**Turbomolecular pump with integrated controller, 100 mm inlet**

**Who and why**
- Builders of etch and coating tools need clean high vacuum in each chamber.
- Oil traces spoil wafers, and every pump service stops a tool.

**Pumping**
- Nitrogen: 300 L/s, compression at least 10⁷
- Chamber pressure 1e-8 mbar with 0.1 mbar backing; keeps pumping with backing up to 1 mbar
- Full speed within 150 s, drawing at most 650 W
- Stopped within 6 minutes
- A power cut at full speed does no harm

**Duty**
- Five years' continuous running without opening; no oil or grease in the vacuum
- Upright or on its side
- Halogen etch gases; bakeout at 120 °C
- A 6 mm ball dropped into the inlet must not reach moving parts
- A rotor crash must load the tool's frame, not the chamber. The frame plate below can be drilled to suit.

**Size**
- Height up to 320 mm
- Plan up to 330 x 330 mm, including ports and couplings, without hoses or plugs
- Mass up to 20 kg

**Must connect to**
- Chamber: ISO-K100, 130 mm flange, claw clamps or bolted collar
- Backing line: KF25
- Dry nitrogen, 50 sccm: G1/8 female
- Water, 60 L/h, 15 to 25 °C, up to 6 bar: quarter-inch flat-face quick couplings
- 48 V DC on M12 power plug; start, ready and serial lines on nine-pin D-sub

**Business**
- 1,200 a year
- Factory cost under €4,500

**Maker**
- A mid-sized vacuum-equipment firm with machining, sheet metal, welding, clean assembly and test. Its suppliers cover castings, forgings, pressings, mouldings, sintered and printed parts, heat treatment, plating, magnets, windings and electronics.

# The design

**A bearing that cannot wear**

I start with the five years. At the 50,000 rpm I expect to need, that is 5 × 8,760 × 60 × 50,000 = 1.3 × 10¹¹ turns. Greased ball bearings are ruled out by the brief, and I would not trust dry ones for that many turns. So the shaft floats in magnets on five controlled axes, and dry ball bearings only catch it, or carry it when the power is off.

The catching bearings must touch first. The radial magnet gap is 0.25 mm and the bearing play 0.125 mm. Axially the figures are 0.4 and 0.2 mm. The bearings' middles are 127 mm apart, and the rotor's top is 44.5 mm above the upper one. With the shaft fully tilted, the top moves 0.125 + 0.25 × 44.5/127 = 0.21 mm, inside the 0.75 mm at the blade tips.

**Fitting it under 320 mm**

A spindle below the rotor is the simple layout. But the column that holds magnets and motor overlaps the rotor by 104 mm, so placing them end to end would turn my 290 mm into 394 mm. I make the rotor a bell and put the column inside it.

The controller could sit underneath. Its case is 51 mm deep, which gives 341 mm, and it would hold the base 51 mm off the frame that anchors it. It goes on a flat at the side of the base, where short leads plug into the electrical feedthrough and it shares the base's cooling. The plan grows to about 273 x 294 mm, which the brief allows.

**Catching gas, then pushing it out**

A rotor that fits the 97 mm throat, say 96 mm over a 68 mm hub, sweeps 36 cm². I open the housing below the throat and use 132.5 mm, which sweeps 102 cm². Tip speed is 0.06625 m × 5,236 rad/s = 347 m/s.

Five blade rows run from 50 degrees at the top, for speed, to 15 at the bottom, for compression. Four stator stages stand between them. More rows would not cope with 1 mbar backing: molecules there travel only about 0.07 mm between collisions, and blades need free flight across their passages. So below the blades a smooth 100 mm skirt drags gas down 24 helical grooves, 3 mm deep, in a fixed drag stator. I estimate compression at 22,600 for the blades and 930 for the drag stage, about 2 × 10⁷ together, still to be tested.

The rotor is one piece of 7075-T6. Its 4 mm skirt, as a thin ring at 48 mm radius, sees 2,810 × 251² = 177 MPa. It grows 177/71,700 × 50 = 0.12 mm in a 0.5 mm gap. I estimate the peak stress in the rotor at 250 MPa against 480, to be confirmed by a spin test. But 480 is for cold metal, and a floating rotor sheds heat poorly in vacuum. Its running temperature must be worked out before release, with the strength left at that heat and the creep over five years.

**Lifting, driving and stopping**

Rotor and shaft weigh about 1.7 kg, or 17 N. Each axial coil carries 200 turns at 1.3 A. Across the 0.6 mm gap at rest that gives 0.27 T over about 900 mm², or 27 N. On its side the pump needs about 20 N from the upper radial magnet, for the weight and the motor magnet's side pull; it gives about 30 N.

I estimate the inertia at 0.00177 kg m². A motor torque of 0.08 N m takes 0.00177 × 5,236/0.08 = 116 s, or about 125 s with gas drag. That is 419 W at the shaft, and I rate the supply at 560 W. The two-pole magnet sits on the shaft between the radial magnets.

If the supply fails, the motor becomes a generator and feeds the levitation. To stop, 24 kJ must go somewhere. Two 56 ohm resistors in parallel take 48²/28 = 82 W, so about five minutes. They are screwed to the cooled base through a window in the controller's plate.

If the rotor seizes in 5 ms, the torque is 0.00177 × 5,236/0.005 = 1.85 kN m. Claw clamps hold a flange only by friction, so four M8 screws from the frame enter the base on a 152 mm circle, with 6.1 kN on each. The housing passes its share to the base through eight M6 screws, at most 2.8 kN each.

**Materials and processes at 1,200 a year**

The base is about 1.65 litres of metal: 4.5 kg in aluminium, 13 kg in stainless. Stainless would break the mass limit, so base, column and spacer rings are 6061, turned and where needed milled.

The housing is 304L, which welds well to the inlet flange and stands bare in the etch gas. Solid bar would weigh 29 kg for a 3 kg part, so it is forged hollow and then turned. The weld is made from inside, and the register behind it stays open to the air, so no gas is trapped.

Cost decides the stators. Milling 128 vanes for every pump is slow. Stamped from 0.8 mm sheet, with the vanes bent up, they need two dies for 9,600 halves a year. The halves slide in between the rotor rows from both sides. Their flat undersides clear the row below by 1 mm.

The rotor has no such shortcut: it is turned, then milled on five axes, with room for the cutter between blades. Rotor, stators, drag stator, spacer rings, base and the column's outside are nickel plated, because bare aluminium would be the weak place in the etch gas. The layer is 0.025 mm. Two plated parts would lose 0.1 mm of the play between them, and the column has only 0.04 mm in the base, so the drawn sizes hold over the nickel and the machined parts are cut back by its thickness. The stators' sheet cannot be: each stage grows 0.05 mm thicker, and the spacer ring above it is turned that much shorter. Threads and the column's bore are plugged in the bath. The shaft is 42CrMo4, turned, hardened and ground. The cores of the radial magnets and the motor are stamped laminations, bonded and ground.

The screen is 0.5 mm stainless with hexagons 4.9 mm across flats. A wire clip holds it and comes out when its ends are pinched, so the user can wash the screen.

Cooling water runs in a bent 316L tube bedded in epoxy under the base. Its 4.4 mm bore is the narrowest between the two couplings. At 60 L/h, 560 W warms the water 8 K.

I buy the backup bearings, magnet, sensors, feedthrough, purge restrictor, couplings, connectors, resistors, most screws and FKM O-rings. The 3 mm cords are squeezed to 2.3 mm, or 23 percent.

**Building from the middle outwards**

1. Rings, magnet and sleeve go on the shaft, are clamped by a nut and ground there. The rotor goes on warm, and everything that turns is balanced together with the thrust disc, which then comes off.
2. Cores, sensors and spacers are stacked on a key rod and a mandrel. The hot column drops over them and is potted.
3. Column, bearing carrier and drag stator are screwed to the base, and the rotor is lowered in. The thrust disc, lower axial magnet and axial sensor follow from below.
4. Leads, cooling loop and cover close the bottom. Spacer rings and stator halves alternate upwards, and the housing presses them down through an O-ring.
5. Screen, ports, controller and water tubes come last, then leak test and running.

**Verdicts**

The model does not yet have the two design changes named below: it still has the top blade rows behind the 278 L/s estimate, and the column screws' threads are still open to the gas.

- Speed 300 L/s: missed on my estimate of 278 L/s. Before release the top blade rows must be reworked to find the other 22 L/s, with compression, run-up and stopping still inside their limits.
- Compression 10⁷: estimated 2 × 10⁷, to be tested.
- 1e-8 mbar: compression alone gives 0.1/(2 × 10⁷) = 5e-9; outgassing is to be tested.
- 1 mbar backing: to be tested.
- Run-up in 150 s under 650 W: estimated 125 s at a rated 560 W, to be tested.
- Stop in 6 minutes: about five, to be tested.
- Power cut: to be tested. I expect the backup bearings to stand about five full-speed landings, then a service shop must replace them.
- Five years unopened: to be tested. Nothing rubs while it floats, but repeated landings would end that early. The tool builders have yet to say how many power cuts to expect in that time, and the rotor's creep is not worked out yet.
- No oil or grease: met.
- Upright or on its side: to be tested; 30 N against 20 N is a modest margin.
- Etch gas: to be tested. The spacer rings, the base's exhaust plenum and the column that stands in it are nickel plated like the drag stator, at some extra cost. The weak place is the threads, which stay bare: those for the column screws open into the plenum, and must be sealed from the gas before release. In and below the column, bare steel, copper and aluminium rely on the nitrogen purge.
- 120 °C bakeout: to be tested. The column keeps only about 0.02 mm of its grip on the cores.
- 6 mm ball: met, with 4.9 mm openings.
- Crash into the frame: to be tested.
- Height: met, 290 mm. Plan: met, about 273 x 294 mm.
- Mass: rated at 17 kg, to be weighed.
- Connections: met. Water at 6 bar: joints to be pressure tested.
- Cost: not costed; before release the pump must be priced against the €4,500, plating included. Stamped stators, the forged housing and bought fittings serve it.

design.py (build123d, millimetres) builds the pieces and their assembly, and ends with product, the parts list, where each made piece names the folder of its shop programs. Its other words: bodies: what moves as one, the first standing still; joins: how the copies of a body hold; joints: a tree, each at 0 in the pose drawn; order: each copy with the way it comes from, and how far; show: about six seconds of the product at work; yearly: how many are made in a year; spec: the ratings, loads, sizes and flows of such a product; harnesses: wires and cables with their ends, holds and runs, cut to length; fills: oil, gas, sand, potting or vacuum in a vessel, not drawn. Part 1 of 2:

FILE: design.py
"""Magnetically levitated turbomolecular pump, DN100, with drag stage and integrated controller."""
from math import asin, atan2, cos, degrees, hypot, radians, sin, tan

from build123d import *


HEIGHT, BODY_D = 290, 180
FIT, SHRINK = 0.04, 0.03  # on the diameter: play of a spigot, interference of a small ring
TIGHT = 0.09  # interference in aluminium that speed and heat open by 0.07 at most
PITCH = {2: 0.4, 2.5: 0.45, 3: 0.5, 4: 0.7, 5: 0.8, 6: 1, 8: 1.25, 12: 1.75, 20: 1}
CLEAR = {2: 2.4, 2.5: 2.9, 3: 3.4, 4: 4.5, 5: 5.5, 6: 6.6, 8: 9, 12: 13}
TAP = {2: 5, 2.5: 6, 3: 8, 4: 11, 5: 10, 6: 12, 8: 18}  # depth of blind threads
G18, NPT14 = (9.73, 0.907), (13.72, 1.411)  # diameter, pitch; NPT is drawn without its taper
CORD, GLAND_W, GLAND_H = 3, 4, 2.3  # O-rings, squeezed 23%
HOUSING_SEAL, COVER_SEAL, PORT_SEAL = 150, 105, 28

# Inlet: ISO-K100 flange with its claw groove, screen and clip
FLANGE_D, FLANGE_T, FLANGE_H, RECESS_D, BEVEL_W, BEVEL_H = 130, 12, 22, 102, 2.5, 0.7
CLAW_D, CLAW_W, CLAW_H, NECK_D, THROAT_D, LEDGE = 120, 5, 2, 108, 97, 8.5
RIM_GROOVE = 3  # for the ISO 1609 retaining ring of a bolted collar
REGISTER_D, REGISTER_H, WELD_BEVEL = 105, 2, 2.5  # weld joint to the housing
SCREEN_D, SCREEN_T, MESH_D, MESH, WEB, SCREEN_TURN = 101.7, 0.5, 94, 4.9, 0.5, 1
CLIP_WIRE, CLIP_R, CLIP_BEND, CLIP_LEG, CLIP_GAP, CLIP_TURN = 2, 50.7, 6.5, 5.5, 20, 49.5
SCREEN_Z = HEIGHT - LEDGE

# Cover, base and housing; a bolt circle is (diameter, count, first angle)
COVER_D, COVER_T, COVER_FLOOR, COVER_BOLTS = 166, 10, 5, (150, 6, 25)
BASE_H, CAVITY_D, CAVITY_H, DECK_T, PLENUM_D, FLAT = 114, 100, 46, 10, 126, 84
BASE_TOP = COVER_T + BASE_H
HOUSING_H, BARREL_D, BARREL_H, FOOT_T = HEIGHT - FLANGE_H - BASE_TOP, 156, 96, 10
HOUSING_BOLTS, WELD_LAND = (168, 8, 22.5), 3
ANCHOR_BOLTS = [(152, 2, 100), (152, 2, 160)]  # four M8 from the machine's frame take the 1.85 kN m of a rotor crash

# Ports: KF25 exhaust, feedthrough and G1/8 purge
PORT_D, PORT_BOLTS, EXHAUST_Z, FEED_Z, FEED_W, FEED_NOSE = 24, (48, 4, 45), 80, 36, 44, 4
STUB_L, STUB_FOOT_D, PORT_T, KF_D, KF_RIM, KF_TUBE, KF_RECESS, KF_DEPTH, KF_TAPER = 40, 58, 5, 40, 3, 28, 26.2, 2.5, 15
PURGE_Z, PURGE_SEAT, PURGE_SPOT, PURGE_BORE, PIPE_DEPTH, PIPE_TAP = 34, 88, 20, 5, 7, 8.5
RESTRICTOR_L, PLUG_L, STUD_AF, STUD_SEAL, STUD_GLAND = 16, 6, 17, (10, 2), (15, 1.5)  # G1/8 fittings
HEADER_H, HEADER_WALL = 7, 0.6  # sockets on the feedthrough's air side: height over its middle, plug's width and thickness
HEADERS = {"JST VH 3": (7.5, 12, 8.7), "JST PHD 2x9": (-1, 20, 5.2), "JST PHD 2x8": (-8, 18, 5.2)}
PORT_L, KF_RISE = FLAT - CAVITY_D / 2 + 2, (KF_D - KF_TUBE) / 2 * tan(radians(KF_TAPER))

# Blade stack, from below
ROTOR_D, HUB_D, WAIST_D, SKIRT_D, SKIRT_WALL, SKIRT_H, BLADE_GAP = 132.5, 68, 84, 100, 4, 64, 1
TIP_GAP, RIM_LAP = 0.75, 1.5  # the stators' rims reach in over the gap at the blade tips
ROWS = [(6, SKIRT_D, 22, 15), (6, WAIST_D, 24, 17), (8, WAIST_D, 28, 20), (11, HUB_D, 26, 27),
        (14, HUB_D, 20, 50)]  # height, root diameter, blades, angle at the tip
LOWER_STATOR, UPPER_STATOR = (6, WAIST_D, 30), (8, HUB_D, 45)  # room in height, hub, angle
STATORS = [LOWER_STATOR, LOWER_STATOR, UPPER_STATOR, UPPER_STATOR]
ROOT_T, TIP_T, ROOT_BLEND, ROW_TURN = 1.6, 0.9, [(-0.6, 6), (0.6, 3), (2.5, 1.6)], 2
VANES, VANE_T, VANE_BEND, SPOKE, SLIT, INNER_RIM, SPLIT, BEND_K = 32, 0.8, 2.4, 1.8, 1, 2, 0.1, 0.43
STACK_BORE, STATOR_D, STACK_D, LIP_H, STACK_PLAY = ROTOR_D + 2 * TIP_GAP, 142, 148, 3, 0.1
CUSHION, SHOULDER_GAP = 140, 0.4  # an O-ring under the housing's shoulder presses the stack down
ROW_Z = [SKIRT_H + sum(r[0] + s[0] + 2 * BLADE_GAP for r, s in zip(ROWS[:k], STATORS)) for k in range(len(ROWS))]
ROTOR_H = ROW_Z[-1] + ROWS[-1][0]

# Drag stator with left-handed grooves
DRAG_BORE, DRAG_D, DRAG_H, DRAG_FLANGE, DRAG_SEAT, DRAG_BOLTS = SKIRT_D + 1, 112, 62, 8, 20, (134, 6, 30)
STARTS, LEAD, GROOVE_W, GROOVE_H, DRAG_SINK = 24, 120, 4, 3, (6, 5.5)
STACK_Z = BASE_TOP + DRAG_FLANGE
ROTOR_Z = STACK_Z - DRAG_H
RING_Z = [STACK_Z] + [ROTOR_Z + z - BLADE_GAP - stator[0] + VANE_T for z, stator in zip(ROW_Z[1:], STATORS)]
RING_H = [upper - lower - VANE_T for lower, upper in zip(RING_Z, RING_Z[1:])]
SHOULDER_Z = RING_Z[-1] + RING_H[-1]

# Hub: balance cup, washer and M12 screw
CUP_D, CUP_RIM, CUP_BORE, CUP_BODY, CUP_H, CUP_FLOOR, CUP_SEAT, TRIM_HOLES = 60, 5, 38, 42, 21, 3, 62, (49, 8, 22.5)
WASHER_D, WASHER_T, WASHER_R, ROTOR_TURN = 32, 5, 3, -1
HUB_WEB, SPIGOT_D, SPIGOT_H, BELL_GAP, HUB_THREAD = 12, 20, 11, 2, 19
WASHER_PILOT, VENT_W, VENT_H = (16, 2.5), 2, 0.5
CUP_Z = ROTOR_Z + ROTOR_H - CUP_H
HUB_Z = CUP_Z - HUB_WEB

# Column and its stators; a core is (teeth, tooth width, bore, diameter over the slots, height)
COLUMN_D, COLUMN_BORE, COLUMN_H, FOOT_D, COLUMN_FOOT, COLUMN_BOLTS = 70, 62, 127, 96, 9, (86, 4, 22.5)
COLUMN_PILOT, COLUMN_RELIEF = 4, 0.5  # it is relieved where the cores swell it
NOSE_D, NOSE_H, RETAINER_T, RETAINER_BORE, RETAINER_BOLTS = 50, 8, 3, 33, (43, 4, 0)
RADIAL = (8, 7.5, 25.1, 44)
LOWER_RADIAL, UPPER_RADIAL, MOTOR = (*RADIAL, 16), (*RADIAL, 24), (6, 7, 26, 40, 18)
SHOE_D, SLOT_MOUTH, HEAD_D, LINER, LOWER_LANE = 28, 1.5, 45, 0.4, 1.2
RADIAL_EYE, RADIAL_END, RADIAL_LIP, MOTOR_EYE, MOTOR_END, MOTOR_LIP = 26.5, 4, 1.5, 30, 6, 5.5
SENSOR_H, SENSOR_BORE, SHORT_GAP, LONG_GAP = 4, 25.6, 5, 11.5
NOTCH_R, NOTCH_W, NOTCH_STEP = 25, 8, 45  # ways for the leads
KEY_D, KEY_HOLE, KEY_AT, KEY_SEAT = 3, 3.1, (55, 1, 157.5), 3  # one rod lines up sensors and cores
COLUMN_Z = COVER_T + CAVITY_H - COLUMN_FOOT
CARRIER_T, CARRIER_SPIGOT, CARRIER_GAP, CARRIER_LIP, WAY_R, WAY_W = 10, 9, 1, 2, 22, 10
CARRIER_Z = COLUMN_Z - CARRIER_T
LAYERS = [SENSOR_H, SHORT_GAP, LOWER_RADIAL[-1], LONG_GAP, MOTOR[-1], LONG_GAP, UPPER_RADIAL[-1], SHORT_GAP, SENSOR_H]
LAYER_Z = [COLUMN_Z + CARRIER_SPIGOT + CARRIER_GAP + sum(LAYERS[:k]) for k in range(len(LAYERS) + 1)]
HALL_BODY, HALL_SLEEVE, HALL_R, HALL_REACH = (1.5, 4, 3), 1, 13.3, 9.5  # inside the motor's lower head

# Backup bearings (bore, outside, width), shaft and axial bearing
TOP_BEARING, LOW_BEARING, RADIAL_PLAY, END_PLAY = (25, 37, 7), (15, 24, 5), 0.125, 0.2
NIP = 0.03  # the seats are so much shallower than the outer rings, which are clamped
TOP_JOURNAL, LOW_JOURNAL = TOP_BEARING[0] - 2 * RADIAL_PLAY, LOW_BEARING[0] - 2 * RADIAL_PLAY
SEAT_D, TARGET_D, MAGNET_D, MAGNET_L, OVERHANG, COLLAR_D, COLLAR_T = 20, 24.6, 23, 19.5, 1, 36, 4
SHAFT_NUT_H, SHAFT_NUT_AF, TAIL_D, TAIL_GRIP, TAIL_SINK, SHIM_T = 4.5, 23, 10, 0.01, 2, 0.5
DISC_D, DISC_T, DISC_HUB, AXIAL_GAP, DISC_HOLES = 56, 5, 18, 0.4, (40, 8, 0)
TAIL_SCREW_L, TAIL_SCREW_AF, TAIL_SCREW_HEAD = 12, 16, 5
POT_D, POT_H, POT_BORE, POLE_D, PILOT_H, POT_BOLTS, POT_SCREWS = 76, 11, 21, 59, 1.5, (67.5, 3, 60), (67.5, 2, 90)
COIL_BORE, COIL_D, COIL_H, LEAD_HOLE = 31, 50, 8, 4
PROBE_D, PROBE_T, PROBE_FACE, PROBE_GAP, PROBE_BOLTS = 32, 2, 12, 0.6, (26, 2, 90)
BEARING_Z = CARRIER_Z + PILOT_H
UPPER_POLE_Z = BEARING_Z - POT_H
DISC_Z = UPPER_POLE_Z - AXIAL_GAP - DISC_T
POT_Z = DISC_Z - AXIAL_GAP - POT_H
SHAFT_Z, SHIM_Z, SHAFT_NUT_Z = DISC_Z + TAIL_SINK, BEARING_Z - END_PLAY - SHIM_T, LAYER_Z[0] - OVERHANG - SHAFT_NUT_H
SHAFT_STEPS = [(TAIL_D + TAIL_GRIP, BEARING_Z - END_PLAY), (LOW_JOURNAL, BEARING_Z + 2 * LOW_BEARING[2] + END_PLAY),
               (DISC_HUB, SHAFT_NUT_Z - 0.5), (SEAT_D, LAYER_Z[0] + 1.5), (SEAT_D - FIT / 2, LAYER_Z[-1] + OVERHANG),
               (TOP_JOURNAL, HUB_Z - COLLAR_T), (COLLAR_D, HUB_Z), (SPIGOT_D + TIGHT, HUB_Z + SPIGOT_H)]  # diameter, top

# Water: loop and block
WATER_TURN, LOOP_D, LOOP_WALL, LOOP_R, BEND_R, WATER_Y, SOCKET, SOCKET_D = 55, 6, 0.8, 65, 15, 12, 6, 6.1
BLOCK_W, BLOCK_H, BLOCK_T, BLOCK_DROP, BLOCK_SCREW_Y, WATER_BORE = 42, 28, 20, 10, 12, 4.5
BED_W, BED_H, BLOCK_SINK = 6.8, 6.4, (8, 4.5)
WATER_Z, BLOCK_SEAT = COVER_T + BED_H - LOOP_D / 2, BLOCK_H - BLOCK_DROP + 1
# Quarter-inch tubes and quick couplings; a spout is (mouth of the nut, bearing, elevation)
TUBE_D, TUBE_WALL, TUBE_GRIP, TUBE_RUN, CONNECTOR_L, NUT_AF = 6.35, 0.9, 15, 28, 22, 14.3  # wall, grip and first run
RIGHT_SPOUT, LEFT_SPOUT = ((100, 118, 102), 100, -25), ((54, 122, 92), 147, 47)
RIGHT_TUBE, LEFT_TUBE = (-1, RIGHT_SPOUT, 45), (1, LEFT_SPOUT, TUBE_RUN)  # port, spout, run from the last corner
COUPLING_AF, COUPLING_HEX, COUPLING_D, COUPLING_WAIST, COUPLING_NOSE, COUPLING_L, POPPET_D = 24, 18, 23, 31, 19, 47, 13

# Controller
CASE_W, CASE_X, CASE_R, CASE_Z, CASE_H, LID_T, LID_INSET = 135, 135, 7, 4, 114, 2, 5
CASE_WALL, PLATE_T, BOSS_D, BOSS_H, PLATE_SCREWS = 2.5, 8, 7, 3, [(-27, 82), (-20, 106), (27, 82), (20, 106)]
CASE_L = CASE_X - FLAT
LID_SCREWS = [(x, side * (CASE_W / 2 - LID_INSET)) for x in (PLATE_T / 2, CASE_L - LID_INSET) for side in (-1, 1)]
REMOTE_AT, REMOTE_CUT, REMOTE_POSTS, LAMP_AT, LAMP_THREAD = (19, 101), (20, 11, 2.5), 25, (38, 111), (6, 0.5)  # D-sub 9
POWER_AT, POWER_THREAD, SOCKET_DEPTH = (30, 18), (16, 1.5), 7  # M12 power socket
PANEL_HOLES = [(LAMP_AT, 6.2), (POWER_AT, 16.5), *[((REMOTE_AT[0] + side * REMOTE_POSTS / 2, REMOTE_AT[1]), CLEAR[3]) for side in (-1, 1)]]
BOARD_W, BOARD_H, BOARD_T, DRIVE_Z, CONTROL_Z, LOOM_HOLE = 120, 54, 1.6, 33, 89, 30
BOARD_HOLES = [(x, y) for x in (-56, 56) for y in (-20, 20)] + [(-28, -20), (28, -20)]
REGULATOR_AT, INVERTER_AT, BRIDGES_AT, PAD = (-39, -6), (38, 3), (-20, 17), (28, 20, 3.5)  # hot parts and their gap pads
PADS = [(x, y + DRIVE_Z) for x, y in (REGULATOR_AT, INVERTER_AT)] + [
    (BRIDGES_AT[0] + side * (PAD[0] + 1) / 2, BRIDGES_AT[1] + CONTROL_Z) for side in (-1, 1)]
BRAKE_BODY, BRAKE_Y, BRAKE_Z, BRAKE_HOLE = (16, 21, 5), 9, 78, 4  # two TO-247 resistors in parallel on the cooled base
# Nets on the boards' plugs, from pin 1. Each magnet axis has a plus, a minus and a common lead
MAGNET_AXES = ["UX", "UY", "LX", "LY", "Z"]
MOTOR_NETS, POWER_NETS, LAMP_NETS, BRAKE_NETS = ["U", "V", "W"], ["GND", "VIN"], ["LAMP", "GND"], ["DUMP", "+48V"]
REMOTE_NETS = ["START", "STARTRET", "READY", "READYRET", "GND", "A", "B"]
MAGNET_NETS = [axis + lead for axis in MAGNET_AXES for lead in "PCM"] + ["ZC"]
SENSOR_NETS = ["EXA", "EXB", "UXS", "UYS", "NTC", "GND", "EXA", "EXB", "LXS", "LYS", "+3V3", "HALL", "GND", "EXA", "EXB", "ZS"]
LINK_NETS = ["+15V", "GND", "+15V", "GND", "UPWM", "VPWM", "WPWM", "RUN", "AMPS", "GND", "VBUS", "BRAKE"]

# Faces of the base and the controller, z outward and y upward
CASE_FACE = Plane.YZ.offset(FLAT)
FRONT_FACE = Plane.YZ.offset(CASE_X)
BOARD_FACE = CASE_FACE.offset(PLATE_T + BOSS_H)
FEED_PORT = CASE_FACE.location * Pos(0, FEED_Z)
EXHAUST_PORT = Rot(Z=180) * CASE_FACE.location * Pos(0, EXHAUST_Z)
WATER_PORT = Rot(Z=WATER_TURN) * CASE_FACE.location * Pos(0, WATER_Z)
PURGE_PORT = Plane.XZ.offset(PURGE_SEAT).location * Pos(0, PURGE_Z)
LEAD_PORT = Plane.YZ.offset(POT_D / 2).location * Pos(0, POT_H / 2)
BRAKE_SEATS = [CASE_FACE.location * Pos(y, BRAKE_Z + BRAKE_HOLE) for y in (-BRAKE_Y, BRAKE_Y)]
UP, DOWN, FLIP = (Align.CENTER, Align.CENTER, Align.MIN), (Align.CENTER, Align.CENTER, Align.MAX), Rot(X=180)


def section(*corners):
    """Half section to revolve, from corners (diameter, z) or (diameter, z, chamfer)."""
    with BuildSketch(Plane.XZ) as sketch:
        Polygon(*[(d / 2, z) for d, z, *_ in corners], align=None)
        for d, z, size in (c for c in corners if len(c) == 3):
            chamfer(sketch.vertices().sort_by_distance((d / 2, z))[0], size)
    return sketch.sketch


def circle_of(bolts, z=0, under=False):
    d, count, start = bolts
    return [Pos(Z=z) * place * Rot(X=180 * under) for place in PolarLocations(d / 2, count, start).local_locations]


ANCHORS = [place for bolts in ANCHOR_BOLTS for place in circle_of(bolts, under=True)]


def drilled(places, d, depth):
    """Blind holes that end in the drill's point."""
    with Locations(*places):
        Cylinder(d / 2, depth, align=DOWN, mode=Mode.SUBTRACT)
        with Locations((0, 0, -depth)):
            Cone(0, d / 2, d / 2 / tan(radians(70)), align=DOWN, mode=Mode.SUBTRACT)


def tap_drill(d, pitch):
    return round(d - pitch + 0.01, 1)


def tapped(places, d, depth=None, pitch=None):
    """Blind threads, drilled three pitches deeper."""
    depth, pitch = depth or TAP[d], pitch or PITCH[d]
    drilled(places, tap_drill(d, pitch), depth + 3 * pitch)
    with Locations(*places):
        Cylinder(d / 2, depth, align=DOWN, mode=Mode.SUBTRACT)


def ring(bore, d, height):
    with BuildPart() as piece:
        Cylinder(d / 2, height, align=UP)
        Hole(bore / 2)
    return piece.part


def swept(path, d, wall=None):
    """Wire or tube along a centre line."""
    with BuildPart() as piece:
        with BuildSketch(Plane(path @ 0, z_dir=path % 0)):
            Circle(d / 2)
            if wall:
                Circle(d / 2 - wall, mode=Mode.SUBTRACT)
        sweep(path=path)
    return piece.part


# ---- Vacuum envelope

def make_inlet_flange():
    ledge, back, groove = FLANGE_H - LEDGE, FLANGE_H - FLANGE_T, 2 * CLIP_R + CLIP_WIRE
    lip, step = ledge + SCREEN_T + CLIP_WIRE, REGISTER_H + 0.2
    with BuildPart() as flange:
        revolve(section((THROAT_D, 0, WELD_BEVEL), (REGISTER_D - STACK_PLAY, 0), (REGISTER_D - STACK_PLAY, step), (NECK_D, step),
                        (NECK_D, back), (FLANGE_D, back), (FLANGE_D, FLANGE_H - BEVEL_H),
                        (FLANGE_D - 2 * BEVEL_W, FLANGE_H), (RECESS_D, FLANGE_H), (RECESS_D, lip), (groove, lip),
                        (groove, lip - CLIP_WIRE), (RECESS_D, lip - CLIP_WIRE), (RECESS_D, ledge), (THROAT_D, ledge)))
        with BuildSketch(Plane.XY.offset(back)):  # claw groove
            Circle((CLAW_D + CLAW_W) / 2)
            Circle((CLAW_D - CLAW_W) / 2, mode=Mode.SUBTRACT)
        extrude(amount=CLAW_H, mode=Mode.SUBTRACT)
        with Locations((0, 0, FLANGE_H - FLANGE_T / 2)):
            Torus(FLANGE_D / 2, RIM_GROOVE / 2, mode=Mode.SUBTRACT)
    return flange.part


def make_screen():
    with BuildSketch() as cells:
        with HexLocations((MESH + WEB) / 2, 25, 21) as grid:
            centres = [place.position for place in grid.local_locations]
        middle = min(centres, key=lambda p: p.length)
        with Locations(*[p - middle for p in centres if (p - middle).length < MESH_D / 2 + MESH / 3]):
            RegularPolygon(MESH / 2, 6, major_radius=False)
        Circle(MESH_D / 2, mode=Mode.INTERSECT)
    with BuildPart() as screen:
        with BuildSketch():
            Circle(SCREEN_D / 2)
            add(cells.sketch, mode=Mode.SUBTRACT)
        extrude(amount=SCREEN_T)
    return screen.part


CLIP_HOOK = degrees(asin(CLIP_BEND / (CLIP_R - CLIP_BEND)))  # arc of the ring that each hook takes
CLIP_TIP = (CLIP_R - CLIP_BEND) * cos(radians(CLIP_HOOK)) - CLIP_LEG
CLIP_PATH = [CLIP_LEG, (CLIP_BEND, 90 + CLIP_HOOK), (CLIP_R, 360 - CLIP_GAP - 2 * CLIP_HOOK), (CLIP_BEND, 90 + CLIP_HOOK), CLIP_LEG]


def flat_path(start, heading, steps):
    """A centre line of straight lengths and arcs (radius, angle)."""
    with BuildLine() as path:
        last = PolarLine(start, steps[0], heading)
        for step in steps[1:]:
            last = JernArc(last @ 1, last % 1, *step) if isinstance(step, tuple) else Line(last @ 1, last @ 1 + (last % 1) * step)
    return path.wire()


def make_clip():
    return swept(flat_path((CLIP_TIP, 0), 0, CLIP_PATH), CLIP_WIRE)


def make_housing():
    shoulder, neck = SHOULDER_Z - BASE_TOP, HOUSING_H - WELD_LAND
    with BuildPart() as housing:
        revolve(section((STACK_D, 0, 0.3), (BODY_D, 0), (BODY_D, FOOT_T, 0.5), (BARREL_D, FOOT_T), (BARREL_D, BARREL_H),
                        (NECK_D, neck), (NECK_D, HOUSING_H + REGISTER_H), (REGISTER_D, HOUSING_H + REGISTER_H),
                        (REGISTER_D, HOUSING_H), (THROAT_D, HOUSING_H, WELD_BEVEL), (THROAT_D, neck),
                        (STACK_BORE, BARREL_H + FOOT_T), (STACK_BORE, shoulder), (STACK_D, shoulder)))
        with Locations(*circle_of(HOUSING_BOLTS)):
            Hole(CLEAR[6] / 2)
    return housing.part


LOOP_RUN = 2 * LOOP_D  # straight between bends, for the bender's clamp
LOOP_GAP = atan2(LOOP_RUN, LOOP_R + BEND_R) + asin((WATER_Y + BEND_R) / hypot(LOOP_RUN, LOOP_R + BEND_R))
LOOP_TAIL = [FLAT + SOCKET - (LOOP_R + BEND_R) * cos(LOOP_GAP) - LOOP_RUN * sin(LOOP_GAP), (BEND_R, degrees(LOOP_GAP) - 90), LOOP_RUN]
LOOP_PATH = [*LOOP_TAIL, (LOOP_R, 360 - 2 * degrees(LOOP_GAP)), *reversed(LOOP_TAIL)]


def loop_path():
    return flat_path((FLAT + SOCKET, WATER_Y), 180, LOOP_PATH)


def loop_bed():
    return Rot(Z=WATER_TURN) * Face(loop_path().offset_2d(BED_W / 2))


def base_section():
    deck = CAVITY_H + DECK_T
    return section((CAVITY_D, 0), (BODY_D, 0, 0.5), (BODY_D, BASE_H, 0.5), (PLENUM_D, BASE_H), (PLENUM_D, deck),
                   (COLUMN_D, deck), (COLUMN_D, CAVITY_H, 0.5), (CAVITY_D, CAVITY_H))


def make_base():
    feed, exhaust, water, purge, case, *brakes = (Pos(Z=-COVER_T) * port for port in
                                                  (FEED_PORT, EXHAUST_PORT, WATER_PORT, PURGE_PORT, CASE_FACE.location, *BRAKE_SEATS))
    with BuildPart() as base:
        revolve(base_section())
        with Locations(feed, exhaust):
            Box(BODY_D, 2 * BASE_H, BODY_D, align=UP, mode=Mode.SUBTRACT)
            Hole(PORT_D / 2, PORT_L)
        with Locations(water):
            Box(BODY_D, 2 * BLOCK_SEAT, BODY_D, align=UP, mode=Mode.SUBTRACT)
        with Locations(purge):
            Cylinder(PURGE_SPOT / 2, PURGE_SPOT, align=UP, mode=Mode.SUBTRACT)
            Hole(PURGE_BORE / 2, PURGE_SEAT - CAVITY_D / 2 + 1)
        for place, bore in ((Pos(Z=BASE_H), HOUSING_SEAL), (FLIP, COVER_SEAL), (feed, PORT_SEAL), (exhaust, PORT_SEAL)):
            with BuildSketch(place):  # O-ring grooves
                Circle((bore + CORD + GLAND_W) / 2)
                Circle((bore + CORD - GLAND_W) / 2, mode=Mode.SUBTRACT)
            extrude(amount=-GLAND_H, mode=Mode.SUBTRACT)
        extrude(loop_bed(), BED_H, dir=(0, 0, 1), mode=Mode.SUBTRACT)
        tapped(circle_of(HOUSING_BOLTS, BASE_H), 6)
        tapped(circle_of(DRAG_BOLTS, BASE_H), 3)
        tapped(circle_of(COVER_BOLTS, under=True), 5)
        tapped(ANCHORS, 8)
        tapped(brakes, 3)
        tapped([port * p for port in (feed, exhaust) for p in circle_of(PORT_BOLTS)], 4)
        tapped([water * Pos(x, BLOCK_SCREW_Y) for x in (-WATER_Y, WATER_Y)], 4)
        tapped([case * Pos(p) for p in PLATE_SCREWS], 5)
        tapped([purge], G18[0], PIPE_TAP, G18[1])  # G1/8
        with Locations(*circle_of(COLUMN_BOLTS, CAVITY_H)):
            Hole(4 / 2, DECK_T)
    return base.part


def make_cover():
    with BuildPart() as cover:
        revolve(section((0, 0), (COVER_D, 0, 1), (COVER_D, COVER_T), (CAVITY_D, COVER_T), (CAVITY_D, COVER_FLOOR), (0, COVER_FLOOR)))
        with Locations(*circle_of(COVER_BOLTS, under=True)):
            CounterSinkHole(CLEAR[5] / 2, 1.12 * 5, counter_sink_angle=90)
        with Locations(*ANCHORS):
            Hole(CLEAR[8] / 2)
    return cover.part


def make_exhaust_stub():
    rim, neck = STUB_L - KF_RIM, STUB_L - KF_RIM - KF_RISE
    with BuildPart() as stub:  # KF25 flange
        revolve(section((PORT_D, 0), (STUB_FOOT_D, 0), (STUB_FOOT_D, PORT_T), (KF_TUBE, PORT_T), (KF_TUBE, neck), (KF_D, rim),
                        (KF_D, STUB_L), (KF_RECESS, STUB_L), (KF_RECESS, STUB_L - KF_DEPTH), (PORT_D, STUB_L - KF_DEPTH)))
        with Locations(*circle_of(PORT_BOLTS)):
            Hole(CLEAR[4] / 2)
    return stub.part


# ---- Pumping stages

def blade(height, angle, stations):
    """A twisted blade along x with radial edges, through stations (radius, thickness)."""
    with BuildPart() as piece:
        for radius, thickness in stations:
            run = height / tan(radians(angle)) * radius / (ROTOR_D / 2)
            land = thickness / sin(atan2(height, run))
            with BuildSketch(Plane.YZ.offset(radius)):
                Polygon((0, 0), (land, 0), (run + land, height), (run, height), align=(Align.CENTER, Align.MIN))
        loft(ruled=True)
    return piece.part


def rotor_section():
    roof, well, seat = HUB_Z - ROTOR_Z, CUP_Z - ROTOR_Z, ROTOR_H - CUP_RIM - 1
    mouth, bell, dome = SKIRT_D - 2 * SKIRT_WALL, COLUMN_D + 2 * BELL_GAP, NOSE_D + 2 * BELL_GAP
    hip, neck = ROW_Z[0] + ROWS[0][0], ROW_Z[2] + ROWS[2][0]
    return section((mouth, 0), (SKIRT_D, 0), (SKIRT_D, hip), (WAIST_D, hip), (WAIST_D, neck), (HUB_D, neck), (HUB_D, ROTOR_H),
                   (CUP_SEAT, ROTOR_H), (CUP_SEAT, seat), (CUP_BODY, seat), (CUP_BODY, well), (SPIGOT_D, well),
                   (SPIGOT_D, roof), (dome, roof), (dome, neck - 2), (bell, neck - 2 - (bell - dome) / 2),
                   (bell, hip - SKIRT_WALL), (mouth, hip - SKIRT_WALL - (mouth - bell)))


def make_rotor():
    with BuildPart() as rotor:
        revolve(rotor_section())
        for z, (height, root, count, angle) in zip(ROW_Z, ROWS):
            foot = ROOT_BLEND if z == ROW_Z[-1] else [(-1, ROOT_T)]
            one = blade(height, angle, [(root / 2 + out, thickness) for out, thickness in foot] + [(ROTOR_D / 2 + 1, TIP_T)])
            with Locations((0, 0, z)), PolarLocations(0, count, ROW_TURN):
                add(one & Solid.make_cylinder(ROTOR_D / 2, height))
    return rotor.part


VANE_TIP, VANE_STEP = STACK_BORE / 2 - RIM_LAP - SLIT, 360 / VANES


def vane_root(hub):
    return hub / 2 + BLADE_GAP + INNER_RIM + SLIT


def vane_allowance(angle):
    return radians(angle) * (VANE_BEND + BEND_K * VANE_T)


def vane_edge(hub):
    """Tip and root of a vane's free edge, in the flat."""
    return [(r * cos(radians(VANE_STEP)), SLIT / 2 - r * sin(radians(VANE_STEP))) for r in (VANE_TIP, vane_root(hub))]


def stator_half(hub, angle):
    """A vane is bent up from each spoke; the underside stays flat, so the half slides in over the ring below."""
    root, hinge = vane_root(hub), -SLIT / 2 - SPOKE
    fold = Axis((0, hinge, VANE_T + VANE_BEND), (-1, 0, 0))
    with BuildPart() as vane:
        with BuildSketch(Plane.XZ.offset(-hinge)), Locations((root, 0)):
            Rectangle(VANE_TIP - root, VANE_T, align=Align.MIN)
        revolve(axis=fold, revolution_arc=angle)
        with BuildSketch(Pos(fold.position) * Rot(X=-angle) * Pos(0, vane_allowance(angle) - hinge, -VANE_T - VANE_BEND)):
            Polygon(*[(r, hinge - vane_allowance(angle)) for r in (root, VANE_TIP)], *vane_edge(hub), align=None)
        extrude(amount=VANE_T)
    spokes = PolarLocations(0, VANES // 2, VANE_STEP - 90, 180).locations
    with BuildPart() as half:
        with BuildSketch():
            Circle((STATOR_D - 2 * STACK_PLAY) / 2)
            RegularPolygon(VANE_TIP + SLIT, VANES, mode=Mode.SUBTRACT)
            RegularPolygon(root - SLIT, VANES)
            with Locations(*spokes), Locations((0, hinge)):
                Rectangle(VANE_TIP + 2 * SLIT, SPOKE, align=Align.MIN)
            Circle(hub / 2 + BLADE_GAP, mode=Mode.SUBTRACT)
            split(bisect_by=Plane.YZ.offset(SPLIT))
        extrude(amount=VANE_T)
        with Locations(*spokes):
            add(vane.part)
    return half.part


def make_upper_stator():
    return stator_half(*UPPER_STATOR[1:])


def make_lower_stator():
    return stator_half(*LOWER_STATOR[1:])


def spacer_ring(height, step=STATOR_D - STACK_PLAY, step_h=LIP_H):
    """Its lip reaches down round the stator halves and centres on the piece below."""
    d = STACK_D - 2 * STACK_PLAY
    with BuildPart() as spacer:
        revolve(section((STACK_BORE, 0), (STATOR_D, 0), (STATOR_D, -LIP_H), (d, -LIP_H), (d, height - step_h),
                        (step, height - step_h), (step, height), (STACK_BORE, height)))
    return spacer.part


def make_foot_ring():
    return spacer_ring(RING_H[0])


def make_low_ring():
    return spacer_ring(RING_H[1])


def make_middle_ring():
    return spacer_ring(RING_H[2])


def make_high_ring():
    return spacer_ring(RING_H[3])


def make_top_ring():
    return spacer_ring(RING_H[3] - SHOULDER_GAP, STACK_D - 2 * GLAND_W, GLAND_H - SHOULDER_GAP)


def drag_section():
    under, seat, rim = DRAG_H - DRAG_FLANGE, PLENUM_D - STACK_PLAY, STATOR_D - STACK_PLAY
    return section((DRAG_BORE, 0), (DRAG_D, 0), (DRAG_D, under - DRAG_SEAT), (seat, under - DRAG_SEAT, 1), (seat, under),
                   (rim, under), (rim, DRAG_H, 0.5), (DRAG_BORE, DRAG_H))


def make_drag_stator():
    with BuildPart() as turn:
        with BuildSketch(Plane.XZ), Locations((DRAG_BORE / 2, -GROOVE_W)):
            Rectangle(2 * GROOVE_H, GROOVE_W)
        sweep(path=Edge.make_helix(LEAD, DRAG_H + 2 * GROOVE_W, DRAG_BORE / 2, (0, 0, -GROOVE_W), lefthand=True), is_frenet=True)
    with BuildPart() as stator:
        revolve(drag_section())
        for k in range(STARTS):
            add(turn.part, rotation=(0, 0, k * 360 / STARTS), mode=Mode.SUBTRACT)
        with Locations(*circle_of(DRAG_BOLTS, DRAG_H)):
            Hole(CLEAR[3] / 2, DRAG_FLANGE)
        # The screws' pockets are open to the rim, and lead gas from behind the spacer rings back to the grooves
        with BuildSketch(Plane.XY.offset(DRAG_H)), PolarLocations(STATOR_D / 2, *DRAG_BOLTS[1:]):
            SlotCenterToCenter(STATOR_D - DRAG_BOLTS[0], DRAG_SINK[0])
        extrude(amount=-DRAG_SINK[1], mode=Mode.SUBTRACT)
    return stator.part


def make_balance_cup():
    body, under, bore = CUP_BODY + TIGHT, CUP_H - CUP_RIM, WASHER_PILOT[0]
    with BuildPart() as cup:
        revolve(section((bore, 0), (body, 0, 0.5), (body, under), (CUP_D, under), (CUP_D, CUP_H, 0.5),
                        (CUP_BORE, CUP_H, 0.5), (CUP_BORE, CUP_FLOOR), (bore, CUP_FLOOR, 0.4)))
        with Locations(*circle_of(TRIM_HOLES)):  # M4, the upper balancing plane
            Hole(4 / 2)
        Box(VENT_W, CUP_D, 2 * VENT_H, mode=Mode.SUBTRACT)  # vent
    return cup.part


def make_hub_washer():
    pilot, depth = WASHER_PILOT[0] + SHRINK, WASHER_PILOT[1]
    with BuildPart() as washer:
        revolve(section((0, -depth), (pilot, -depth, 0.3), (pilot, 0), (WASHER_D, 0), (WASHER_D, WASHER_T), (0, WASHER_T)))
        fillet(washer.edges().sort_by(Axis.Z)[-1], WASHER_R)
        Hole(CLEAR[12] / 2)
        with Locations((0, 0, VENT_H)):  # vent
            Box(VENT_W, CUP_D, WASHER_T, align=DOWN, mode=Mode.SUBTRACT)
    return washer.part


# ---- Spindle

def shaft_section(steps):
    corners, foot = [(0, 0)], 0
    for d, top in steps:
        rise = d - corners[-1][0]
        corners += [(d, foot, 0.3) if rise > 1 else (d, foot + 0.5 * (rise > 0)), (d, top - SHAFT_Z)]
        foot = top - SHAFT_Z
    return section(*corners[:-1], (*corners[-1], 0.5), (0, foot))


def make_shaft():
    with BuildPart() as shaft:
        revolve(shaft_section(SHAFT_STEPS))
        tapped([Pos(Z=HUB_Z + SPIGOT_H - SHAFT_Z)], 12, HUB_THREAD)
        tapped([FLIP], 6)
    return shaft.part


def make_sensor_target():
    return ring(SEAT_D, TARGET_D, SENSOR_H + 2 * OVERHANG)


def make_lower_target():
    return ring(SEAT_D, TARGET_D, LOWER_RADIAL[-1] + 2 * OVERHANG)


def make_upper_target():
    return ring(SEAT_D, TARGET_D, UPPER_RADIAL[-1] + 2 * OVERHANG)


def make_short_sleeve():
    return ring(SEAT_D, TARGET_D, SHORT_GAP - 2 * OVERHANG)


def make_long_sleeve():
    return ring(SEAT_D, TARGET_D, LONG_GAP - 2 * OVERHANG)


def make_magnet_sleeve(stock=0):
    """Longer than the magnet, so that it alone carries the nut's clamp."""
    bore, length = MAGNET_D - SHRINK - stock, MOTOR[-1] + 2 * OVERHANG
    with BuildPart() as sleeve:
        revolve(section((MAGNET_D + 0.2, 0), (TARGET_D, 0), (TARGET_D, length), (bore, length), (bore, length - MAGNET_L)))
    return sleeve.part


def make_shaft_nut():
    with BuildPart() as nut:  # M20 x 1
        add(ring(SEAT_D, TARGET_D, SHAFT_NUT_H))
        Box(2 * TARGET_D, SHAFT_NUT_AF, SHAFT_NUT_H, align=UP, mode=Mode.INTERSECT)
    return nut.part


def make_thrust_disc(stock=0):
    top = SHIM_Z - DISC_Z
    with BuildPart() as disc:
        revolve(section((TAIL_D - stock, 0), (DISC_D, 0), (DISC_D, DISC_T), (DISC_HUB, DISC_T, 1), (DISC_HUB, top),
                        (TAIL_D - stock, top, 0.4 + stock / 2)))
        with Locations(*circle_of(DISC_HOLES)):  # M3, the lower balancing plane; they also take a puller
            Hole(3 / 2)
    return disc.part


def make_target_screw():
    """It clamps the thrust disc; the axial sensor reads its flat head."""
    with BuildPart() as screw:
        hexagon(TAIL_SCREW_AF, 0, TAIL_SCREW_HEAD)
        revolve(section((0, -TAIL_SCREW_L), (6, -TAIL_SCREW_L, 0.5), (6, 0), (0, 0)))
        Hole(VENT_W / 2)
    return screw.part


def notched_disc(bore, d):
    """Outline of the cores and sensor rings that sit in the column."""
    with BuildSketch() as disc:
        Circle(d / 2)
        Circle(bore / 2, mode=Mode.SUBTRACT)
        with PolarLocations(NOTCH_R + NOTCH_W, 360 // NOTCH_STEP):
            RectangleRounded(2 * NOTCH_W, NOTCH_W, 1, mode=Mode.SUBTRACT)
        with Locations(*circle_of(KEY_AT)):
            Circle(KEY_HOLE / 2, mode=Mode.SUBTRACT)
    return disc.sketch


def slots(teeth, width, bore, d):
    with BuildSketch() as room:
        Circle(d / 2)
        Circle(bore / 2, mode=Mode.SUBTRACT)
        with PolarLocations(d / 2, teeth, 180 / teeth):
            Rectangle(d, width, mode=Mode.SUBTRACT)
    return room.sketch


def core(teeth, width, bore, slot_d, height, stock):
    with BuildPart() as stack:
        extrude(notched_disc(bore - stock, COLUMN_BORE + TIGHT + stock), height)
        extrude(slots(teeth, width, bore - stock, slot_d), height, mode=Mode.SUBTRACT)
    return stack.part


def winding(stack, eye, end, lip):
    """The room that the coils fill: slots and both heads, which are lower at the eye, where the slots are narrow."""
    teeth, width, _, slot_d, height = stack
    with BuildPart() as coils:
        extrude(slots(teeth, width + 2 * LINER, eye + LINER, slot_d - 2 * LINER), height)
        for z, way in ((0, -1), (height, 1)):
            revolve(section((eye, z), (HEAD_D, z), (HEAD_D, z + way * end), (slot_d - 2, z + way * end), (eye, z + way * lip)))
    return coils.part


def make_lower_radial_core(stock=0):
    return core(*LOWER_RADIAL, stock)


def make_upper_radial_core(stock=0):
    return core(*UPPER_RADIAL, stock)


def make_motor_core(stock=0):
    """Shoes nearly close the slots, whose ripple would heat the magnet."""
    teeth, _, bore, _, height = MOTOR
    with BuildPart() as stack:
        add(core(*MOTOR, stock))
        add(ring(bore - stock, SHOE_D, height))
        with PolarLocations(bore / 2, teeth):
            Box(2 * (SHOE_D - bore), SLOT_MOUTH, height, align=UP, mode=Mode.SUBTRACT)
    return stack.part


def make_lower_radial_winding():
    """The lower magnet carries little, and its thinner coils leave a lane in each slot."""
    teeth, *_, slot_d, height = LOWER_RADIAL
    with BuildPart() as coils:
        add(winding(LOWER_RADIAL, RADIAL_EYE, RADIAL_END, RADIAL_LIP))
        with PolarLocations(slot_d / 2, teeth):
            Box(slot_d / 2, LOWER_LANE, height, align=UP, mode=Mode.SUBTRACT)
    return coils.part


def make_upper_radial_winding():
    return winding(UPPER_RADIAL, RADIAL_EYE, RADIAL_END, RADIAL_LIP)


def make_motor_winding():
    return winding(MOTOR, MOTOR_EYE, MOTOR_END, MOTOR_LIP)


def make_key_rod():
    with BuildPart() as rod:
        Cylinder(KEY_D / 2, sum(LAYERS) + KEY_SEAT, align=UP)
    return rod.part


def make_short_spacer():
    return ring(COLUMN_BORE - 3, COLUMN_BORE - FIT, SHORT_GAP)


def make_long_spacer():
    return ring(COLUMN_BORE - 3, COLUMN_BORE - FIT, LONG_GAP)


def make_column():
    roof, seat, neck = LAYER_Z[-1] - COLUMN_Z, COLUMN_H - TOP_BEARING[2] + NIP, COLUMN_H - NOSE_H
    pilot, d, step = COLUMN_D - FIT, COLUMN_D - COLUMN_RELIEF, COLUMN_FOOT + COLUMN_PILOT
    with BuildPart() as column:
        revolve(section((COLUMN_BORE, 0, 0.5), (FOOT_D, 0), (FOOT_D, COLUMN_FOOT), (pilot, COLUMN_FOOT), (pilot, step), (d, step + 1),
                        (d, neck - (d - NOSE_D) / 2), (NOSE_D, neck), (NOSE_D, COLUMN_H), (TOP_BEARING[1], COLUMN_H),
                        (TOP_BEARING[1], seat), (RETAINER_BORE, seat), (RETAINER_BORE, roof), (COLUMN_BORE, roof)))
        tapped(circle_of(RETAINER_BOLTS, COLUMN_H), 2.5)
        drilled(circle_of(KEY_AT, roof, under=True), KEY_HOLE, KEY_SEAT)
        with Locations(*circle_of(COLUMN_BOLTS)):
            Hole(CLEAR[4] / 2)
    return column.part


def make_retainer():
    with BuildPart() as retainer:
        add(ring(RETAINER_BORE, NOSE_D, RETAINER_T))
        with Locations(*circle_of(RETAINER_BOLTS, RETAINER_T)):
            CounterSinkHole(CLEAR[2.5] / 2, 1.12 * 2.5, counter_sink_angle=90)
    return retainer.part


def make_carrier():
    top, spigot, seat = CARRIER_T + CARRIER_SPIGOT, COLUMN_BORE - FIT, PILOT_H + 2 * LOW_BEARING[2] - NIP
    with BuildPart() as carrier:
        revolve(section((LOW_BEARING[1], PILOT_H), (POT_D, PILOT_H), (POT_D, 0), (FOOT_D, 0), (FOOT_D, CARRIER_T), (spigot, CARRIER_T),
                        (spigot, top), (TARGET_D + 4, top), (TARGET_D + 4, seat + CARRIER_LIP), (POT_BORE, seat + CARRIER_LIP),
                        (POT_BORE, seat), (LOW_BEARING[1], seat)))
        with BuildSketch(), PolarLocations(WAY_R + FOOT_D / 4, 3, -NOTCH_STEP, 3 * NOTCH_STEP):  # ways for the leads
            SlotOverall(FOOT_D / 2, WAY_W)
        extrude(amount=top, mode=Mode.SUBTRACT)
        with Locations(*circle_of(COLUMN_BOLTS)):
            Hole(CLEAR[4] / 2)
        with Locations(*circle_of(POT_BOLTS)):
            Hole(4 / 2)
        with Locations(*circle_of(POT_SCREWS)):
            Hole(3 / 2)
    return carrier.part


def pot_section():
    """The back centres in the carrier, the pole in the gap ring."""
    d, pole, flange = POT_D - FIT, POLE_D - FIT, POT_H - PILOT_H
    return section((POT_BORE, 0), (d, 0, 0.4), (d, flange), (pole, flange), (pole, POT_H), (POT_BORE, POT_H))


def make_magnet_pot():
    with BuildPart() as pot:
        revolve(pot_section())
        with Locations(*circle_of(POT_SCREWS, POT_H - PILOT_H)):
            CounterSinkHole(CLEAR[3] / 2, 1.12 * 3, counter_sink_angle=90)
        with Locations((0, 0, POT_H - COIL_H)):
            add(ring(COIL_BORE, COIL_D, COIL_H), mode=Mode.SUBTRACT)
        with Locations(*circle_of(POT_BOLTS)):
            Hole(CLEAR[4] / 2)
        tapped(circle_of(PROBE_BOLTS, under=True), 2.5)
        drilled([LEAD_PORT], LEAD_HOLE, (POT_D - COIL_D) / 2 + 1)
    return pot.part


def make_axial_coil():
    return ring(COIL_BORE + 1, COIL_D - 1, COIL_H - 0.5)


def make_gap_ring():
    height = DISC_T + 2 * (AXIAL_GAP + PILOT_H)
    with BuildPart() as spacer:
        revolve(section((POLE_D, 0, 0.4), (POT_D, 0), (POT_D, height), (POLE_D, height, 0.4)))
        with Locations(*circle_of(POT_BOLTS)):
            Hole(CLEAR[4] / 2)
    return spacer.part


# ---- Water

def make_cooling_loop():
    return swept(loop_path(), LOOP_D, LOOP_WALL)


def make_water_block():
    ports = [Pos(x, 0, BLOCK_T) for x in (-WATER_Y, WATER_Y)]
    with BuildPart() as block:
        with Locations((0, BLOCK_H / 2 - BLOCK_DROP)):
            Box(BLOCK_W, BLOCK_H, BLOCK_T, align=UP)
        tapped(ports, G18[0], PIPE_TAP, G18[1])
        with Locations((-WATER_Y, 0), (WATER_Y, 0)):
            Hole(WATER_BORE / 2)
            Hole(SOCKET_D / 2, SOCKET)
            with Locations((0, BLOCK_SCREW_Y, BLOCK_T)):
                CounterBoreHole(CLEAR[4] / 2, BLOCK_SINK[0] / 2, BLOCK_SINK[1])
    return block.part


def spout_place(mouth, bearing, elevation):
    return Pos(mouth) * Rot(Z=bearing) * Rot(Y=90 - elevation)


def tube_place(side):
    return WATER_PORT * Pos(side * WATER_Y, 0, BLOCK_T + CONNECTOR_L)


def tube_corners(side, spout, run):
    far = tube_place(side).inverse() * spout_place(*spout)
    return [Vector(0, 0, -TUBE_GRIP), Vector(0, 0, TUBE_RUN), (far * Pos(Z=-run)).position, (far * Pos(Z=TUBE_GRIP)).position]


def water_tube(route):
    with BuildLine() as path:
        FilletPolyline(*tube_corners(*route), radius=BEND_R)
    return swept(path.wire(), TUBE_D, TUBE_WALL)


def make_right_tube():
    return water_tube(RIGHT_TUBE)


def make_left_tube():
    return water_tube(LEFT_TUBE)


# ---- Controller

BOSSES = [(x, y + z) for z in (DRIVE_Z, CONTROL_Z) for x, y in BOARD_HOLES]
PLATE_EDGE_HOLES = [Pos(y, z, x) * Rot(X=turn) for x, y in LID_SCREWS[:2] for z, turn in ((CASE_Z, 90), (CASE_Z + CASE_H, -90))]
BRAKE_WINDOW = (2 * BRAKE_Y + BRAKE_BODY[0] + 4, BRAKE_Z + BRAKE_BODY[1] / 2 + 5 - FEED_Z)
SHELL_END_HOLES = [Pos(p) * end for p in LID_SCREWS[2:] for end in (FLIP, Pos(Z=CASE_H))]
SHELL_FRONT = Plane.YZ.offset(CASE_L).location * Pos(0, -CASE_Z)


def make_plate():
    with BuildPart() as plate:
        with BuildSketch():
            with Locations((0, CASE_Z + CASE_H / 2)):
                Rectangle(CASE_W, CASE_H)
            with Locations((0, FEED_Z)):
                RectangleRounded(FEED_W + 2, FEED_W + 2, 6, mode=Mode.SUBTRACT)
                RectangleRounded(*BRAKE_WINDOW, 6, align=(Align.CENTER, Align.MIN), mode=Mode.SUBTRACT)
        extrude(amount=PLATE_T)
        with Locations(*BOSSES):
            Cylinder(BOSS_D / 2, PLATE_T + BOSS_H, align=UP)
        tapped([Pos(x, y, PLATE_T + BOSS_H) for x, y in BOSSES], 3)
        with Locations(*[(x, y, PLATE_T) for x, y in PLATE_SCREWS]):
            CounterSinkHole(CLEAR[5] / 2, 1.12 * 5, counter_sink_angle=90)
        tapped(PLATE_EDGE_HOLES, 2)
    return plate.part


def lid_outline():
    with BuildSketch() as outline:
        Rectangle(CASE_L, CASE_W, align=(Align.MIN, Align.CENTER))
        fillet(outline.vertices().group_by(Axis.X)[-1], CASE_R)
    return outline.sketch


def shell_corners():
    """The extruded section (x, y, radius), thickened in its corners for the lid screws."""
    x, y, web = CASE_L - CASE_WALL, CASE_W / 2 - CASE_WALL, 2 * LID_INSET - 1
    half = [(CASE_L, CASE_W / 2, CASE_R), (PLATE_T, CASE_W / 2, 0.5), (PLATE_T, y, 0.5), (x - web, y, 2), (x, y - web, 2)]
    return half + [(x, -y, r) for x, y, r in reversed(half)]


def make_shell():
    with BuildPart() as shell:
        with BuildSketch() as profile:
            Polygon(*[corner[:2] for corner in shell_corners()], align=None)
            for x, y, radius in shell_corners():
                fillet(profile.vertices().sort_by_distance((x, y))[0], radius)
        extrude(amount=CASE_H)
        with BuildSketch(SHELL_FRONT):
            with Locations(REMOTE_AT):
                RectangleRounded(*REMOTE_CUT)
            for at, d in PANEL_HOLES:
                with Locations(at):
                    Circle(d / 2)
        extrude(amount=-CASE_WALL, mode=Mode.SUBTRACT)
        tapped(SHELL_END_HOLES, 2)
    return shell.part


def make_lid():
    with BuildPart() as lid:
        extrude(lid_outline(), LID_T)
        with Locations(*[(x, y, LID_T) for x, y in LID_SCREWS]):
            CounterSinkHole(CLEAR[2] / 2, 1.12 * 2, counter_sink_angle=90)
    return lid.part


def make_control_board():
    with BuildPart() as board:
        Box(BOARD_W, BOARD_H, BOARD_T, align=UP)
        with Locations(*BOARD_HOLES):
            Hole(3.2 / 2)
    return board.part


def make_drive_board():
    with BuildPart() as board:
        add(make_control_board())
        with Locations((0, FEED_Z - DRIVE_Z)):
            Hole(LOOM_HOLE / 2)
    return board.part


# ---- Bought parts

def hexagon(af, start, height, mode=Mode.ADD):
    """A hexagon prism on the piece being built."""
    with BuildSketch(Plane.XY.offset(start)) as outline:
        RegularPolygon(af / 2, 6, major_radius=False)
    extrude(outline.sketch, height, mode=mode)


def cap_screw(d, length):
    head, key = {2.5: (4.5, 2), 3: (5.5, 2.5), 4: (7, 3), 6: (10, 5), 12: (18, 10)}[d]
    with BuildPart() as screw:
        revolve(section((0, -length), (d, -length, d / 20), (d, 0), (head, 0), (head, d, d / 10), (0, d)))
        hexagon(key, d / 2, d, Mode.SUBTRACT)
    return screw.part


def flat_screw(d, length):
    with BuildPart() as screw:
        revolve(section((0, -length), (d, -length, d / 10), (d, -0.62 * d), (2.24 * d, 0), (0, 0)))
        hexagon(0.6 * d, -0.45 * d, d, Mode.SUBTRACT)
    return screw.part


def o_ring(bore, cord=CORD):
    with BuildPart() as seal:
        Torus((bore + cord) / 2, cord / 2)
    return seal.part


def vented(screw, bore):
    with BuildPart() as piece:
        add(screw)
        Hole(bore / 2)
    return piece.part


def set_screw(d):
    with BuildPart() as screw:
        revolve(section((0, -d), (d, -d, d / 8), (d, 0), (0, 0)))
        hexagon(d / 2, -0.4 * d, d, Mode.SUBTRACT)
    return screw.part


def hex_nut(d, af, height):
    with BuildPart() as nut:
        hexagon(af, 0, height)
        Hole(d / 2)
    return nut.part


def make_sensor_ring():
    with BuildPart() as sensor:
        extrude(notched_disc(SENSOR_BORE, COLUMN_BORE - FIT), SENSOR_H)
    return sensor.part

def make_hall_latch():
    """Its sleeved legs are bent round the head of the motor winding."""
    hanging = (Align.MIN, Align.CENTER, Align.MAX)
    with BuildPart() as latch:
        Box(*HALL_BODY, align=hanging)
        Box(HALL_SLEEVE, HALL_BODY[1], MOTOR_END, align=hanging)
        with Locations((0, 0, -MOTOR_END)):
            Box(HALL_REACH, HALL_BODY[1], HALL_SLEEVE, align=hanging)
    return latch.part


def make_axial_sensor():
    with BuildPart() as sensor:
        Cylinder(PROBE_D / 2, PROBE_T, align=DOWN)
        Cylinder(PROBE_FACE / 2, DISC_Z - TAIL_SCREW_HEAD - PROBE_GAP - POT_Z, align=UP)
        with Locations(*circle_of(PROBE_BOLTS)):
            Hole(CLEAR[2.5] / 2)
    return sensor.part


def make_feedthrough():
    with BuildPart() as plate:
        with BuildSketch():
            RectangleRounded(FEED_W, FEED_W, 5)
        extrude(amount=PORT_T)
        Cylinder(PORT_D / 2 - 0.2, FEED_NOSE, align=DOWN)
        for y, width, thickness in HEADERS.values():
            with BuildSketch(Plane.XY.offset(PORT_T)), Locations((0, y)):
                Rectangle(width + 2 * HEADER_WALL, thickness + 2 * HEADER_WALL)
                Rectangle(width, thickness, mode=Mode.SUBTRACT)
            extrude(amount=HEADER_H)
        with Locations(*circle_of(PORT_BOLTS)):
            Hole(CLEAR[4] / 2)
    return plate.part


def purge_fitting(length):
    """A hexagon with a G1/8 stud."""
    with BuildPart() as fitting:
        hexagon(STUD_AF, 0, length)
        Cylinder(G18[0] / 2, PIPE_DEPTH, align=DOWN)
        add(ring(G18[0], *STUD_GLAND), mode=Mode.SUBTRACT)  # O-ring groove
    return fitting.part


def make_purge_restrictor():
    """Its G1/8 inlet takes the dry nitrogen line, and is plugged until then."""
    with BuildPart() as restrictor:
        add(purge_fitting(RESTRICTOR_L))
        with Locations((0, 0, RESTRICTOR_L)):
            CounterBoreHole(1.5, G18[0] / 2, PIPE_TAP)
    return restrictor.part


def make_brake_resistor():
    with BuildPart() as resistor:
        with Locations((0, -BRAKE_HOLE)):
            Box(*BRAKE_BODY, align=UP)
        Hole(CLEAR[3] / 2)
    return resistor.part


def connector(thread, af=STUD_AF):
    """Compression connector, from the face of the port to the mouth of its nut."""
    with BuildPart() as body:
        hexagon(af, 1, 5.5)
        hexagon(NUT_AF, 9, 10)
        revolve(section((0, 1), (af, 1), (1.2 * af, 2), (1.2 * af, 5.5), (af, 6.5), (NUT_AF, 9), (1.2 * NUT_AF, 10),
                        (1.2 * NUT_AF, 18), (NUT_AF, 19), (0, 19)), mode=Mode.INTERSECT)
        revolve(section((0, -PIPE_DEPTH), (thread[0], -PIPE_DEPTH), (thread[0], 2), (11, 2), (11, 18), (13.5, 18),
                        (13.5, CONNECTOR_L, 0.8), (0, CONNECTOR_L)))
        with Locations((0, 0, CONNECTOR_L)):
            CounterBoreHole(WATER_BORE / 2, TUBE_D / 2, TUBE_GRIP)
    return body.part


def make_port_connector():
    with BuildPart() as body:
        add(connector(G18))
        add(ring(G18[0], STUD_AF, 1))
        add(ring(G18[0], *STUD_GLAND), mode=Mode.SUBTRACT)  # O-ring groove
    return body.part
